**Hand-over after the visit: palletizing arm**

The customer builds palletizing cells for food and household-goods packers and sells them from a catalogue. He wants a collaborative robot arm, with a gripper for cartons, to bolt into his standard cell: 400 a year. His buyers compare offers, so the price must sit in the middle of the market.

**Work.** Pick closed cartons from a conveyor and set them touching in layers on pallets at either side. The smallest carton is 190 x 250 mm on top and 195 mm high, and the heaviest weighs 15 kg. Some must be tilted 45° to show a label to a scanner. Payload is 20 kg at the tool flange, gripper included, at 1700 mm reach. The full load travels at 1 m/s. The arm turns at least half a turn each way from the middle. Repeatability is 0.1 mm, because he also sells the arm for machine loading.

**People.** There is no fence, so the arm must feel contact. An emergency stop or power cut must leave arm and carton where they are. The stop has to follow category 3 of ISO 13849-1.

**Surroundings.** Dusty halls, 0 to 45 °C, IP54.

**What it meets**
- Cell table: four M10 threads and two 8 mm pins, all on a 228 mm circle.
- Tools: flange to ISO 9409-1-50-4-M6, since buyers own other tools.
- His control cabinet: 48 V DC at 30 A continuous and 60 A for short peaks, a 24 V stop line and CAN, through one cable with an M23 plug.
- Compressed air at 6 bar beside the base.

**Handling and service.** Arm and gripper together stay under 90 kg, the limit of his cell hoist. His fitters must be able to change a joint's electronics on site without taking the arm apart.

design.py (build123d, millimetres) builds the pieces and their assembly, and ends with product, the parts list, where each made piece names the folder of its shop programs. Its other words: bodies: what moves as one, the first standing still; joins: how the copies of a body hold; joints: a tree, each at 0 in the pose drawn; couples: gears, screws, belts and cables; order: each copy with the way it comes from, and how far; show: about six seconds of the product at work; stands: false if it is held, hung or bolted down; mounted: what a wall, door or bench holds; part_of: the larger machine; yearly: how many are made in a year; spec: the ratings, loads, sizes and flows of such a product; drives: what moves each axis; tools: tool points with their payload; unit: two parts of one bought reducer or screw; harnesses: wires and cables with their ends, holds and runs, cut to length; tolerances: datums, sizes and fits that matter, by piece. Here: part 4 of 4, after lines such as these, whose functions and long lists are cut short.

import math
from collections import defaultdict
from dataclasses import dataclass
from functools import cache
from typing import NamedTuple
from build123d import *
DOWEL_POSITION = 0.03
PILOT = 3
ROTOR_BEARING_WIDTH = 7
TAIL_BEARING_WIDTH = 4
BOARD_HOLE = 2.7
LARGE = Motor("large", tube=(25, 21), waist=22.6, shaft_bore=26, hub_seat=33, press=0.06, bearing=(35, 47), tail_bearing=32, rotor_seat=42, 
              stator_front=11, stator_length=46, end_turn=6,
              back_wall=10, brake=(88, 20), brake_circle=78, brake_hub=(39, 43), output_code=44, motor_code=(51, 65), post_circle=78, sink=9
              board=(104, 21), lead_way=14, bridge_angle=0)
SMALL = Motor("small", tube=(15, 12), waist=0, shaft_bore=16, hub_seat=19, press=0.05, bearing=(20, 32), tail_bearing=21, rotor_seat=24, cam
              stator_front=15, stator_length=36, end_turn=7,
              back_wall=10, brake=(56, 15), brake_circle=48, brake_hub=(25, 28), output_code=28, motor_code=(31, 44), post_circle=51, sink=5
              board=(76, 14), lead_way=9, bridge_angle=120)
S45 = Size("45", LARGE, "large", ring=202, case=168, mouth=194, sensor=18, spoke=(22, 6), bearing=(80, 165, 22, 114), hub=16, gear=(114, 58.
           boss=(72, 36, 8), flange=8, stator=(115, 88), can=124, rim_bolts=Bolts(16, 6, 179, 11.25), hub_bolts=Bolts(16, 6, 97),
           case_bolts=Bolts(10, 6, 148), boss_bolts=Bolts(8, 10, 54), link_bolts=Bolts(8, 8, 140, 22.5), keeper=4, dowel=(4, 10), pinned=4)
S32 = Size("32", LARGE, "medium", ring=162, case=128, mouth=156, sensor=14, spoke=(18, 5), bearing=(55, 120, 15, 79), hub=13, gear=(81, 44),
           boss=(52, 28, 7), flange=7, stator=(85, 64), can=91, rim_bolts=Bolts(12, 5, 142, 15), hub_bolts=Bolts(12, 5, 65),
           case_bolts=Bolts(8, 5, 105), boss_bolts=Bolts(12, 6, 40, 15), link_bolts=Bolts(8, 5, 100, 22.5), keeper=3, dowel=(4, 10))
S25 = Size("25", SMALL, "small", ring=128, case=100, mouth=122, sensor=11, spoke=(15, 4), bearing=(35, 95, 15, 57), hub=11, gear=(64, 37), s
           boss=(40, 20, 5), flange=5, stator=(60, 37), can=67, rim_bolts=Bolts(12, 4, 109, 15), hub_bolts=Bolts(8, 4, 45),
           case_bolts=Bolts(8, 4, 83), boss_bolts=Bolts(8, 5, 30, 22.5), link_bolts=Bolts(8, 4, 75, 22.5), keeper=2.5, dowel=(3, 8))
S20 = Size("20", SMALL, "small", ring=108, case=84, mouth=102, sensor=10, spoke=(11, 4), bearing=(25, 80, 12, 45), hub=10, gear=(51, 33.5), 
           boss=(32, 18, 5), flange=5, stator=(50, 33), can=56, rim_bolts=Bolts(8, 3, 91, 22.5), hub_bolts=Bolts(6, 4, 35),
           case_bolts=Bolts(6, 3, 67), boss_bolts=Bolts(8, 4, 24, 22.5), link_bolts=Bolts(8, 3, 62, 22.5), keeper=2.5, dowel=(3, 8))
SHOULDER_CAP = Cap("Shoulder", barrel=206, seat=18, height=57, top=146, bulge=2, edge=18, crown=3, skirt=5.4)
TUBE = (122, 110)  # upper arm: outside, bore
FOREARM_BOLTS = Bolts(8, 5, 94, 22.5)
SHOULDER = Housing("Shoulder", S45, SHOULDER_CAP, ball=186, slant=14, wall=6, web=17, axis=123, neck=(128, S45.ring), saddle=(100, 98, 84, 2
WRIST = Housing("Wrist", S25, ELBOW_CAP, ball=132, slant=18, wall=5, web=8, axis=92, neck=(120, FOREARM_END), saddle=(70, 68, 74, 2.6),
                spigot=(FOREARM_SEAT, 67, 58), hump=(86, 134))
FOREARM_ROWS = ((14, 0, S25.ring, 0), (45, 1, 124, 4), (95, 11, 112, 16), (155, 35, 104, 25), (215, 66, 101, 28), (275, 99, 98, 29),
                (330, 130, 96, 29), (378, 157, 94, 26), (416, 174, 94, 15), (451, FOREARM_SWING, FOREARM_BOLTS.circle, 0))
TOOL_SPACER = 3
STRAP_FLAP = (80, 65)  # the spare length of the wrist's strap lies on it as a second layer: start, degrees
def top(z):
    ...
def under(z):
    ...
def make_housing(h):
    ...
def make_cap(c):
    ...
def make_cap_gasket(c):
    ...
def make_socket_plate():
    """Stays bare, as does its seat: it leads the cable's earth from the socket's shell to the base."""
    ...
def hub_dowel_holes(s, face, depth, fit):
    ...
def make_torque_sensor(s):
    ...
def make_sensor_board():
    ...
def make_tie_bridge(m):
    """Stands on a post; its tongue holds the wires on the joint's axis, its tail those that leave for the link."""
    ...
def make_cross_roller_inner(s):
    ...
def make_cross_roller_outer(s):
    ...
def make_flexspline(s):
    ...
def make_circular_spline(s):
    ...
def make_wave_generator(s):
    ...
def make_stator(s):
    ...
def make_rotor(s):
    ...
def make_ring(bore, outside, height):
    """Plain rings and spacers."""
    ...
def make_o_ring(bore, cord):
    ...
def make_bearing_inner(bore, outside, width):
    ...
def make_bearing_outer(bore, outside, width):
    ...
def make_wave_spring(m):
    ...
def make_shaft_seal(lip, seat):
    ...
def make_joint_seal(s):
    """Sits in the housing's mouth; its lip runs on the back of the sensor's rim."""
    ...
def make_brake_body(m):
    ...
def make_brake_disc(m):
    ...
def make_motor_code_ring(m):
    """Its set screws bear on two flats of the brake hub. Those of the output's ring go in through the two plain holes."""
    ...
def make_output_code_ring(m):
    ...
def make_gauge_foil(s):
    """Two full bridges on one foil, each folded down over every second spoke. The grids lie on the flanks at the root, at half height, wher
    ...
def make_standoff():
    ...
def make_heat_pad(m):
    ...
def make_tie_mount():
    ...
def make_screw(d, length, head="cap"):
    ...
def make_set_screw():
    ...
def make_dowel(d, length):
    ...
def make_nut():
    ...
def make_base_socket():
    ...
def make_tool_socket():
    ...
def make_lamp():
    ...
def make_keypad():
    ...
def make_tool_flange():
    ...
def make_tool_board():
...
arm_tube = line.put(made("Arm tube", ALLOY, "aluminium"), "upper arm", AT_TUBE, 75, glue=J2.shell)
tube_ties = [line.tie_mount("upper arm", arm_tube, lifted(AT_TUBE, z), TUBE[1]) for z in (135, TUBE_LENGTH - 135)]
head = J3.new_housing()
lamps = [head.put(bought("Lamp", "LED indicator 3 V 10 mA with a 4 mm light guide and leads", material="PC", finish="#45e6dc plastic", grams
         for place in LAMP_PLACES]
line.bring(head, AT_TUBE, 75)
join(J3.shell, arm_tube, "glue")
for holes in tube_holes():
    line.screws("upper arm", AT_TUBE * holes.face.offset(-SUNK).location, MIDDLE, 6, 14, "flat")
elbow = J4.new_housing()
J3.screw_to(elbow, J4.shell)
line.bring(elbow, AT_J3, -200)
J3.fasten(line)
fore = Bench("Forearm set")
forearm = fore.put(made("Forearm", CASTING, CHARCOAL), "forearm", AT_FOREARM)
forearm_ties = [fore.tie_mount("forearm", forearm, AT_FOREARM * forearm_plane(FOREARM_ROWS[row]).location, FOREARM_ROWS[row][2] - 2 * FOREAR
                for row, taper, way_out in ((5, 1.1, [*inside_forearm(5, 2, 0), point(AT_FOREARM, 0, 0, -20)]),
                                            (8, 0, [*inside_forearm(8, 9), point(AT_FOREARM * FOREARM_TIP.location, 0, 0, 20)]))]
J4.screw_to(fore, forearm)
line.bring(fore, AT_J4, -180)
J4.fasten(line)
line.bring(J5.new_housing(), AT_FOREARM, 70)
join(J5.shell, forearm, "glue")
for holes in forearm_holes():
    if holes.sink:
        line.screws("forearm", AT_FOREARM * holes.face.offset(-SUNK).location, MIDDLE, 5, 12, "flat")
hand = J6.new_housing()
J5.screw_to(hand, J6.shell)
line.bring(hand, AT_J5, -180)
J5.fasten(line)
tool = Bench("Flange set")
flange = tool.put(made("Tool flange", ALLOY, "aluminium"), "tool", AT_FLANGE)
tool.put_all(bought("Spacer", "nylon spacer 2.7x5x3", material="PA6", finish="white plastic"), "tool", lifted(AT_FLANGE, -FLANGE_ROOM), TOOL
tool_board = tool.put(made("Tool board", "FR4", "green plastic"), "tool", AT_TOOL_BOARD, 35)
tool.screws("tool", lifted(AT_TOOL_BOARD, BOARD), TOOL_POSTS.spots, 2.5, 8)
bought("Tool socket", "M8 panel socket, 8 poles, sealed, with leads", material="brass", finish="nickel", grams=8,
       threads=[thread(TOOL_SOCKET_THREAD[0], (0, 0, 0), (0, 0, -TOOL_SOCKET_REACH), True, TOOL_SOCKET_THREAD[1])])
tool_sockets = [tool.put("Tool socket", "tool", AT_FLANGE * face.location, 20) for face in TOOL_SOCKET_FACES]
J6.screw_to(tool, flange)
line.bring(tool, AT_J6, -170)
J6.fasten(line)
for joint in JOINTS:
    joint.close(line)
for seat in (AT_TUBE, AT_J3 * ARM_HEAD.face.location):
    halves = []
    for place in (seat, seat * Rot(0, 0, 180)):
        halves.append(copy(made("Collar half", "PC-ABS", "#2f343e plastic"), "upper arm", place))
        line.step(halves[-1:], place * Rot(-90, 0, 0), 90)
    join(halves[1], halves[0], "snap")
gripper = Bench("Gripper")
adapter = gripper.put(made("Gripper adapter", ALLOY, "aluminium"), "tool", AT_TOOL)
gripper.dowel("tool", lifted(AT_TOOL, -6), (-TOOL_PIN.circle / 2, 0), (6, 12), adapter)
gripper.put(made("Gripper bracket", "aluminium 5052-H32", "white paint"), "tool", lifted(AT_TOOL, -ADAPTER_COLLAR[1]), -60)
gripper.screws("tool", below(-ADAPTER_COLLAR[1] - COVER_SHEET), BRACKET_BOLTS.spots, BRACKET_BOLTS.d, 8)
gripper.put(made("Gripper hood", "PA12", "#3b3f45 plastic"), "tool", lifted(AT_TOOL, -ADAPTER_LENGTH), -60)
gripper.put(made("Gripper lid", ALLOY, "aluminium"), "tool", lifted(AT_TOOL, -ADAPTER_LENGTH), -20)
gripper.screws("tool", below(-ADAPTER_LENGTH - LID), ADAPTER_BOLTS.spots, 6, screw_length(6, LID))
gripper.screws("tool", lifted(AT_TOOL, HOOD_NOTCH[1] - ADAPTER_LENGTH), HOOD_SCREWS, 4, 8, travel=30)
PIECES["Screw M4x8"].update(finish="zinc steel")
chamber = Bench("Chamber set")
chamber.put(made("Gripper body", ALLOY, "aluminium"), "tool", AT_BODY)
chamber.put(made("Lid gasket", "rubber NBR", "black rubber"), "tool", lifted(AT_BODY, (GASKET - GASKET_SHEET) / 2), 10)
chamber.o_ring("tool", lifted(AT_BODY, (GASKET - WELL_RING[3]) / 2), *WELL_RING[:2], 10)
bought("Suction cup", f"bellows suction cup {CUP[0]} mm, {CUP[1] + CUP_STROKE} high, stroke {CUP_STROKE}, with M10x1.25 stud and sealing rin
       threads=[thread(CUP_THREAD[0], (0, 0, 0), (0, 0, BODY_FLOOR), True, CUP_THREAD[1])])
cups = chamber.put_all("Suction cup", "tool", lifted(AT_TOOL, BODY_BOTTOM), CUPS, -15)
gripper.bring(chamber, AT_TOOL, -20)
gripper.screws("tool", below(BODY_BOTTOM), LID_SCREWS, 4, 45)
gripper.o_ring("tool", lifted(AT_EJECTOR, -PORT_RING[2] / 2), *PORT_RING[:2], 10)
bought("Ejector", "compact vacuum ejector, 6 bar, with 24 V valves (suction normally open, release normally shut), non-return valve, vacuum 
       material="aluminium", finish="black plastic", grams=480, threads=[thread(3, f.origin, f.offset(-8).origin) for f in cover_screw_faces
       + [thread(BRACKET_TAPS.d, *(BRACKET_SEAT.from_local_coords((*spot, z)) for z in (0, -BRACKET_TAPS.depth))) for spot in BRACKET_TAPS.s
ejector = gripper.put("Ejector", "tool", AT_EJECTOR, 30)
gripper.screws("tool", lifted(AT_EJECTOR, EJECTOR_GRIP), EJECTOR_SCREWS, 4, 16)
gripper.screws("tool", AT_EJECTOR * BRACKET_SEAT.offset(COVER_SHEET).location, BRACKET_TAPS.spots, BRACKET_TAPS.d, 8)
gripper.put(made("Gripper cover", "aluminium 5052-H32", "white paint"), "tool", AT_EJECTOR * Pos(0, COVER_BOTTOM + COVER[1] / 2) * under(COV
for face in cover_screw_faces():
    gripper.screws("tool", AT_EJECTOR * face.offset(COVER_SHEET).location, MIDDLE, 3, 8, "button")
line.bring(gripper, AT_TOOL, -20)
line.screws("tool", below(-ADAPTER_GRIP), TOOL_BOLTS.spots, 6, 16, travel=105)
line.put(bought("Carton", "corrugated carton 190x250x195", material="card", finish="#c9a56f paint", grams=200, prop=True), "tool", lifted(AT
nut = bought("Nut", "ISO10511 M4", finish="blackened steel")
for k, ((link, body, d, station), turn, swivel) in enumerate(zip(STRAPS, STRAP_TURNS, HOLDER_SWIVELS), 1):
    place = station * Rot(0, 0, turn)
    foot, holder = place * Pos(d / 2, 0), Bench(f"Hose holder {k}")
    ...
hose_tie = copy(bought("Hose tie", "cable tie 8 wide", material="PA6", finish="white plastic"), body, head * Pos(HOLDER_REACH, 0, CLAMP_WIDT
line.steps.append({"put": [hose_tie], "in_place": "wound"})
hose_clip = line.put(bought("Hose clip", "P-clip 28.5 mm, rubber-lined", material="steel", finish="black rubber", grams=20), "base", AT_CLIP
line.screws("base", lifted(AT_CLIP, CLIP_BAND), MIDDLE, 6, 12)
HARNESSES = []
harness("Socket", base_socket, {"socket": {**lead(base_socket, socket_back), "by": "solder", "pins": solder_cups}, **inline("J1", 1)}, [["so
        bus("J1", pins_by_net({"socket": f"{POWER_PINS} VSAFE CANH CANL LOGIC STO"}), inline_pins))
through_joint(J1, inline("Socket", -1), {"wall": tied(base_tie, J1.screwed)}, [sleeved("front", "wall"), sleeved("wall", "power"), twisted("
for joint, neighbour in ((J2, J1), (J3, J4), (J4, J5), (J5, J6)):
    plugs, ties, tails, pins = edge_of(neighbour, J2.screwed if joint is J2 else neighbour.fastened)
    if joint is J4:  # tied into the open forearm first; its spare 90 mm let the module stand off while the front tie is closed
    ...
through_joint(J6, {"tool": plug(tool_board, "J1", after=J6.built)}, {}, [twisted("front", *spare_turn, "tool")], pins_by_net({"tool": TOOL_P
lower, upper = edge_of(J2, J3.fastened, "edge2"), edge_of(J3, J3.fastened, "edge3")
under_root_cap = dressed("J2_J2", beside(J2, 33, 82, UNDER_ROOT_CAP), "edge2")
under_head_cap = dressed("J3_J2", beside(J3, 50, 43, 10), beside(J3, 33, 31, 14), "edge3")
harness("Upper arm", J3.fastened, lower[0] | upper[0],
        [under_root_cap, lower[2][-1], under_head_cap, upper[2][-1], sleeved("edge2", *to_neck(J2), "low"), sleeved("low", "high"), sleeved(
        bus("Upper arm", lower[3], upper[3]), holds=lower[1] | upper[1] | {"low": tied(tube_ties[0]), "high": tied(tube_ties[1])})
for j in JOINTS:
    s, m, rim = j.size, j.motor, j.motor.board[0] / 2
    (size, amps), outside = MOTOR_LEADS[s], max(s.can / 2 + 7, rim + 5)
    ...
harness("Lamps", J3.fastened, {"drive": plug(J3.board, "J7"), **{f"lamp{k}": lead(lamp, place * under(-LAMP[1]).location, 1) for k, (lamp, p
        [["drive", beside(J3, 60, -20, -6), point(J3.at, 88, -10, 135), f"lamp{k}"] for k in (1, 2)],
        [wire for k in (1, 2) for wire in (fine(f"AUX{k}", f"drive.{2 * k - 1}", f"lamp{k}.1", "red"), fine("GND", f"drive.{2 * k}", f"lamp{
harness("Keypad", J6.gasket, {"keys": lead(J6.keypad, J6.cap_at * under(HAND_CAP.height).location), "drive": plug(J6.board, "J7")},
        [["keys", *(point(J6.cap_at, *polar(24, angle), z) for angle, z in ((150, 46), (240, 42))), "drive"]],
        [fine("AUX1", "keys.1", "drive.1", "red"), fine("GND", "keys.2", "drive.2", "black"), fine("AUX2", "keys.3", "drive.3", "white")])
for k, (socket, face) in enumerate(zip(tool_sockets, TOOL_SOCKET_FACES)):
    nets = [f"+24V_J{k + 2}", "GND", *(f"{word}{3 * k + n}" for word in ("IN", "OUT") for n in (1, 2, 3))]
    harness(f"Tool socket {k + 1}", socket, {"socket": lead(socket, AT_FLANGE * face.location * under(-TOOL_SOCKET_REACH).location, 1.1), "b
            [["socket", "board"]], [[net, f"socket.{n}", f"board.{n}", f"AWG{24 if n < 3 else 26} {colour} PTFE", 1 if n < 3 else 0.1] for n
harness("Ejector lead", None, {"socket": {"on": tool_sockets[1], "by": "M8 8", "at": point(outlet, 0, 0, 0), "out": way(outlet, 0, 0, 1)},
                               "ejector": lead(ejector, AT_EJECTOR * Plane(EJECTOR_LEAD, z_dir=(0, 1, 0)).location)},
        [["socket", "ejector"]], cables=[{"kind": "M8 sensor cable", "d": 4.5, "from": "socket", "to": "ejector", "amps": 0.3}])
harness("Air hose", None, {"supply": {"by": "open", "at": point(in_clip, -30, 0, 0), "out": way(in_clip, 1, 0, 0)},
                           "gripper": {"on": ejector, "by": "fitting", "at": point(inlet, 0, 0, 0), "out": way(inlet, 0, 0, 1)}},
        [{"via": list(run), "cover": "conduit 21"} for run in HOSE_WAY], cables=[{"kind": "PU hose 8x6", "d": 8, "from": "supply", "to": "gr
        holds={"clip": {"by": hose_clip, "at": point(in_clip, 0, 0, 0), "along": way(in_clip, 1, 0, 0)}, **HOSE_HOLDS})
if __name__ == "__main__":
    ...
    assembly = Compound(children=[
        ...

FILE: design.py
        *copies("Sensor board", make_sensor_board()),  # Sensor board
        *copies("Shoulder cap", make_cap(SHOULDER_CAP)),  # Shoulder cap
        *copies("Shoulder gasket", make_cap_gasket(SHOULDER_CAP)),  # Shoulder gasket
        *copies("Shoulder housing", make_housing(SHOULDER)),  # Shoulder housing
        *copies("Socket plate", make_socket_plate()),  # Socket plate
        *copies("Tie bridge large", make_tie_bridge(LARGE)),  # Tie bridge large
        *copies("Tie bridge small", make_tie_bridge(SMALL)),  # Tie bridge small
        *copies("Tool board", make_tool_board()),  # Tool board
        *copies("Tool flange", make_tool_flange()),  # Tool flange
        *copies("Torque sensor 20", make_torque_sensor(S20)),  # Torque sensor 20
        *copies("Torque sensor 25", make_torque_sensor(S25)),  # Torque sensor 25
        *copies("Torque sensor 32", make_torque_sensor(S32)),  # Torque sensor 32
        *copies("Torque sensor 45", make_torque_sensor(S45)),  # Torque sensor 45
        *copies("Wrist housing", make_housing(WRIST)),  # Wrist housing
        *copies("Base socket", make_base_socket()),  # Base socket
        *copies("Bearing inner large", make_bearing_inner(*LARGE.bearing, ROTOR_BEARING_WIDTH)),  # Bearing inner large
        *copies("Bearing inner small", make_bearing_inner(*SMALL.bearing, ROTOR_BEARING_WIDTH)),  # Bearing inner small
        *copies("Bearing outer large", make_bearing_outer(*LARGE.bearing, ROTOR_BEARING_WIDTH)),  # Bearing outer large
        *copies("Bearing outer small", make_bearing_outer(*SMALL.bearing, ROTOR_BEARING_WIDTH)),  # Bearing outer small
        *copies("Brake body large", make_brake_body(LARGE)),  # Brake body large
        *copies("Brake body medium", make_brake_body(LARGE)),  # Brake body medium
        *copies("Brake body small", make_brake_body(SMALL)),  # Brake body small
        *copies("Brake disc large", make_brake_disc(LARGE)),  # Brake disc large
        *copies("Brake disc medium", make_brake_disc(LARGE)),  # Brake disc medium
        *copies("Brake disc small", make_brake_disc(SMALL)),  # Brake disc small
        *copies("Carton", make_carton()),  # Carton
        *copies("Circular spline 20 i100", make_circular_spline(S20)),  # Circular spline 20 i100
        *copies("Circular spline 25 i100", make_circular_spline(S25)),  # Circular spline 25 i100
        *copies("Circular spline 32 i120", make_circular_spline(S32)),  # Circular spline 32 i120
        *copies("Circular spline 45 i120", make_circular_spline(S45)),  # Circular spline 45 i120
        *copies("Circular spline 45 i160", make_circular_spline(S45)),  # Circular spline 45 i160
        *copies("Cross roller inner 20", make_cross_roller_inner(S20)),  # Cross roller inner 20
        *copies("Cross roller inner 25", make_cross_roller_inner(S25)),  # Cross roller inner 25
        *copies("Cross roller inner 32", make_cross_roller_inner(S32)),  # Cross roller inner 32
        *copies("Cross roller inner 45", make_cross_roller_inner(S45)),  # Cross roller inner 45
        *copies("Cross roller outer 20", make_cross_roller_outer(S20)),  # Cross roller outer 20
        *copies("Cross roller outer 25", make_cross_roller_outer(S25)),  # Cross roller outer 25
        *copies("Cross roller outer 32", make_cross_roller_outer(S32)),  # Cross roller outer 32
        *copies("Cross roller outer 45", make_cross_roller_outer(S45)),  # Cross roller outer 45
        *copies("Dowel 3x8", make_dowel(3, 8)),  # Dowel 3x8
        *copies("Dowel 4x10", make_dowel(4, 10)),  # Dowel 4x10
        *copies("Dowel 6x12", make_dowel(6, 12)),  # Dowel 6x12
        *copies("Dowel 6x45", make_dowel(6, 45)),  # Dowel 6x45
        *copies("Ejector", make_ejector()),  # Ejector
        *copies("Flexspline 20 i100", make_flexspline(S20)),  # Flexspline 20 i100
        *copies("Flexspline 25 i100", make_flexspline(S25)),  # Flexspline 25 i100
        *copies("Flexspline 32 i120", make_flexspline(S32)),  # Flexspline 32 i120
        *copies("Flexspline 45 i120", make_flexspline(S45)),  # Flexspline 45 i120
        *copies("Flexspline 45 i160", make_flexspline(S45)),  # Flexspline 45 i160
        *copies("Gauge foil 20", make_gauge_foil(S20)),  # Gauge foil 20
        *copies("Gauge foil 25", make_gauge_foil(S25)),  # Gauge foil 25
        *copies("Gauge foil 32", make_gauge_foil(S32)),  # Gauge foil 32
        *copies("Gauge foil 45", make_gauge_foil(S45)),  # Gauge foil 45
        *copies("Heat pad large", make_heat_pad(LARGE)),  # Heat pad large
        *copies("Heat pad small", make_heat_pad(SMALL)),  # Heat pad small
        *copies("Hose clip", make_hose_clip()),  # Hose clip
        *copies("Hose tie", make_hose_tie()),  # Hose tie
        *copies("Inner seal large", make_shaft_seal(LARGE.tube[0], LARGE.inner_seal)),  # Inner seal large
        *copies("Inner seal small", make_shaft_seal(SMALL.tube[0], SMALL.inner_seal)),  # Inner seal small
        *copies("Joint seal 20", make_joint_seal(S20)),  # Joint seal 20
        *copies("Joint seal 25", make_joint_seal(S25)),  # Joint seal 25
        *copies("Joint seal 32", make_joint_seal(S32)),  # Joint seal 32
        *copies("Joint seal 45", make_joint_seal(S45)),  # Joint seal 45
        *copies("Keypad", make_keypad()),  # Keypad
        *copies("Lamp", make_lamp()),  # Lamp
        *copies("Motor code ring large", make_motor_code_ring(LARGE)),  # Motor code ring large
        *copies("Motor code ring small", make_motor_code_ring(SMALL)),  # Motor code ring small
        *copies("Nut", make_nut()),  # Nut
        *copies("O-ring 10x2", make_o_ring(10, 2)),  # O-ring 10x2
        *copies("O-ring 118x1.5", make_o_ring(118, 1.5)),  # O-ring 118x1.5
        *copies("O-ring 152x1.5", make_o_ring(152, 1.5)),  # O-ring 152x1.5
        *copies("O-ring 168x1.5", make_o_ring(168, 1.5)),  # O-ring 168x1.5
        *copies("O-ring 192x1.5", make_o_ring(192, 1.5)),  # O-ring 192x1.5
        *copies("O-ring 29x1.5", make_o_ring(29, 1.5)),  # O-ring 29x1.5
        *copies("O-ring 70x3", make_o_ring(70, 3)),  # O-ring 70x3
        *copies("O-ring 98x1.5", make_o_ring(98, 1.5)),  # O-ring 98x1.5
        *copies("Output code ring large", make_output_code_ring(LARGE)),  # Output code ring large
        *copies("Output code ring small", make_output_code_ring(SMALL)),  # Output code ring small
        *copies("Rotor 20", make_rotor(S20)),  # Rotor 20
        *copies("Rotor 25", make_rotor(S25)),  # Rotor 25
        *copies("Rotor 32", make_rotor(S32)),  # Rotor 32
        *copies("Rotor 45", make_rotor(S45)),  # Rotor 45
        *copies("Sealing screw", make_screw(3, 10, "flat")),  # Sealing screw
        *copies("Shaft seal large", make_shaft_seal(LARGE.bearing[0], LARGE.seal)),  # Shaft seal large
        *copies("Shaft seal small", make_shaft_seal(SMALL.bearing[0], SMALL.seal)),  # Shaft seal small
        *copies("Spacer", make_ring(BOARD_HOLE, 5, TOOL_SPACER)),  # Spacer
        *copies("Standoff", make_standoff()),  # Standoff
        *copies("Stator 20", make_stator(S20)),  # Stator 20
        *copies("Stator 25", make_stator(S25)),  # Stator 25
        *copies("Stator 32", make_stator(S32)),  # Stator 32
        *copies("Stator 45", make_stator(S45)),  # Stator 45
        *copies("Strap 105", make_strap(FOREARM_ROWS[3][2] + 1)),  # Strap 105
        *copies("Strap 122", make_strap(TUBE[0])),  # Strap 122
        *copies("Strap 94", make_strap(FOREARM_BOLTS.circle, STRAP_FLAP)),  # Strap 94
        *copies("Suction cup", make_suction_cup()),  # Suction cup
        *copies("Tail bearing inner large", make_bearing_inner(LARGE.tube[0], LARGE.tail_bearing, TAIL_BEARING_WIDTH)),  # Tail bearing inner large
        *copies("Tail bearing inner small", make_bearing_inner(SMALL.tube[0], SMALL.tail_bearing, TAIL_BEARING_WIDTH)),  # Tail bearing inner small
        *copies("Tail bearing outer large", make_bearing_outer(LARGE.tube[0], LARGE.tail_bearing, TAIL_BEARING_WIDTH)),  # Tail bearing outer large
        *copies("Tail bearing outer small", make_bearing_outer(SMALL.tube[0], SMALL.tail_bearing, TAIL_BEARING_WIDTH)),  # Tail bearing outer small
        *copies("Tie mount", make_tie_mount()),  # Tie mount
        *copies("Tool socket", make_tool_socket()),  # Tool socket
        *copies("Wave generator 20 i100", make_wave_generator(S20)),  # Wave generator 20 i100
        *copies("Wave generator 25 i100", make_wave_generator(S25)),  # Wave generator 25 i100
        *copies("Wave generator 32 i120", make_wave_generator(S32)),  # Wave generator 32 i120
        *copies("Wave generator 45 i120", make_wave_generator(S45)),  # Wave generator 45 i120
        *copies("Wave generator 45 i160", make_wave_generator(S45)),  # Wave generator 45 i160
        *copies("Wave spring large", make_wave_spring(LARGE)),  # Wave spring large
        *copies("Wave spring small", make_wave_spring(SMALL)),  # Wave spring small
        *copies("Button screw M3x8", make_screw(3, 8, "button")),  # Button screw M3x8
        *copies("Button screw M4x10", make_screw(4, 10, "button")),  # Button screw M4x10
        *copies("Flat screw M5x12", make_screw(5, 12, "flat")),  # Flat screw M5x12
        *copies("Flat screw M6x14", make_screw(6, 14, "flat")),  # Flat screw M6x14
        *copies("Screw M10x20", make_screw(10, 20)),  # Screw M10x20
        *copies("Screw M10x40", make_screw(10, 40)),  # Screw M10x40
        *copies("Screw M2.5x20", make_screw(2.5, 20)),  # Screw M2.5x20
        *copies("Screw M2.5x25", make_screw(2.5, 25)),  # Screw M2.5x25
        *copies("Screw M2.5x6", make_screw(2.5, 6)),  # Screw M2.5x6
        *copies("Screw M2.5x8", make_screw(2.5, 8)),  # Screw M2.5x8
        *copies("Screw M3x10", make_screw(3, 10)),  # Screw M3x10
        *copies("Screw M3x16", make_screw(3, 16)),  # Screw M3x16
        *copies("Screw M3x20", make_screw(3, 20)),  # Screw M3x20
        *copies("Screw M3x30", make_screw(3, 30)),  # Screw M3x30
        *copies("Screw M4x10", make_screw(4, 10)),  # Screw M4x10
        *copies("Screw M4x12", make_screw(4, 12)),  # Screw M4x12
        *copies("Screw M4x14", make_screw(4, 14)),  # Screw M4x14
        *copies("Screw M4x16", make_screw(4, 16)),  # Screw M4x16
        *copies("Screw M4x20", make_screw(4, 20)),  # Screw M4x20
        *copies("Screw M4x30", make_screw(4, 30)),  # Screw M4x30
        *copies("Screw M4x35", make_screw(4, 35)),  # Screw M4x35
        *copies("Screw M4x40", make_screw(4, 40)),  # Screw M4x40
        *copies("Screw M4x45", make_screw(4, 45)),  # Screw M4x45
        *copies("Screw M4x8", make_screw(4, 8)),  # Screw M4x8
        *copies("Screw M5x10", make_screw(5, 10)),  # Screw M5x10
        *copies("Screw M5x16", make_screw(5, 16)),  # Screw M5x16
        *copies("Screw M5x20", make_screw(5, 20)),  # Screw M5x20
        *copies("Screw M5x40", make_screw(5, 40)),  # Screw M5x40
        *copies("Screw M5x50", make_screw(5, 50)),  # Screw M5x50
        *copies("Screw M6x12", make_screw(6, 12)),  # Screw M6x12
        *copies("Screw M6x16", make_screw(6, 16)),  # Screw M6x16
        *copies("Screw M6x25", make_screw(6, 25)),  # Screw M6x25
        *copies("Screw M6x55", make_screw(6, 55)),  # Screw M6x55
        *copies("Screw M8x65", make_screw(8, 65)),  # Screw M8x65
        *copies("Set screw M2x5", make_set_screw()),  # Set screw M2x5
    ])


def hinge(name, on, moves, place, **more):
    return {"name": name, "type": "hinge", "on": on, "moves": moves, "at": point(place, 0, 0, 0), "axis": way(place, 0, 0, 1), **more}


def dowel_positions(s, face, depth):
    """A seat's dowel holes are held close, so that all go in at once."""
    return {"general": "ISO 2768-mK", "features": [{"at": point(h.face.location, *spot, -depth / 2), "position": DOWEL_POSITION}
                                                   for h in hub_dowel_holes(s, face, depth, 0) for spot in h.spots]}

product = {
    "name": "Palletizing collaborative robot arm, 20 kg, 1700 mm",
    "yearly": 400,
    "pieces": PIECES,
    "bodies": {body: BODIES[body] for body in (*LINKS, *(j.spinner for j in JOINTS))},
    "joins": JOINS,
    # the ranges are the bare arm's, and the outside hose's three loops are long enough for them
    "joints": [*[hinge(j.name, on, moves, lifted(j.at, j.size.sensor + j.size.bearing[2] / 2), range=j.range) for j, on, moves in zip(JOINTS, LINKS, LINKS[1:])],
               *[hinge(j.spinner, j.case, j.spinner, lifted(j.gear_back, j.motor.stack_front)) for j in JOINTS]],
    # the flexspline turns against the rotor; at J1 and J2 it stands still and the housing turns
    "couples": [{"follows": j.spinner, "drive": j.name, "ratio": j.ratio if j in (J1, J2) else -j.ratio, "between": [j.cam, j.flexspline], "unit": True} for j in JOINTS],
    "drives": [{"joint": j.name, "by": [j.stator, j.rotor], "rated": j.rated, "peak": j.peak, "speed": j.speed, "brake": True} for j in JOINTS],
    "tools": [{"on": flange, "at": point(AT_TOOL, 0, 0, 0), "payload_kg": 20}],  # at the flange: the gripper's 3.4 kg are part of it
    "harnesses": HARNESSES,
    "tolerances": {"Output hub 45": dowel_positions(S45, top(S45.hub), S45.hub), "Torque sensor 45": dowel_positions(S45, under(-PILOT), S45.sensor + PILOT)},
    "order": line.steps,
    "show": [{"move": dict(zip((j.name for j in JOINTS), angles)), "seconds": seconds}
             for angles, seconds in (((20, -32, -10, 0, 42, 0), 1.1), ((80, 10, -40, 35, 30, -50), 1.3), ((120, 94, -119, 0, 25, -90), 1.8), ((0, 0, 0, 0, 0, 0), 2))],
    "stands": False,
    "mounted": [base, *floor_bolts],
    "part_of": "palletizing cell",  # the floor bolts go into its table
    "spec": {"grams": 74000 + 4000,  # the arm, and an estimate for gripper and hose
             "volts": 48, "ip": 54, "mates": [[flange, "PCD 50"], [base, "PCD 228"]]},
}
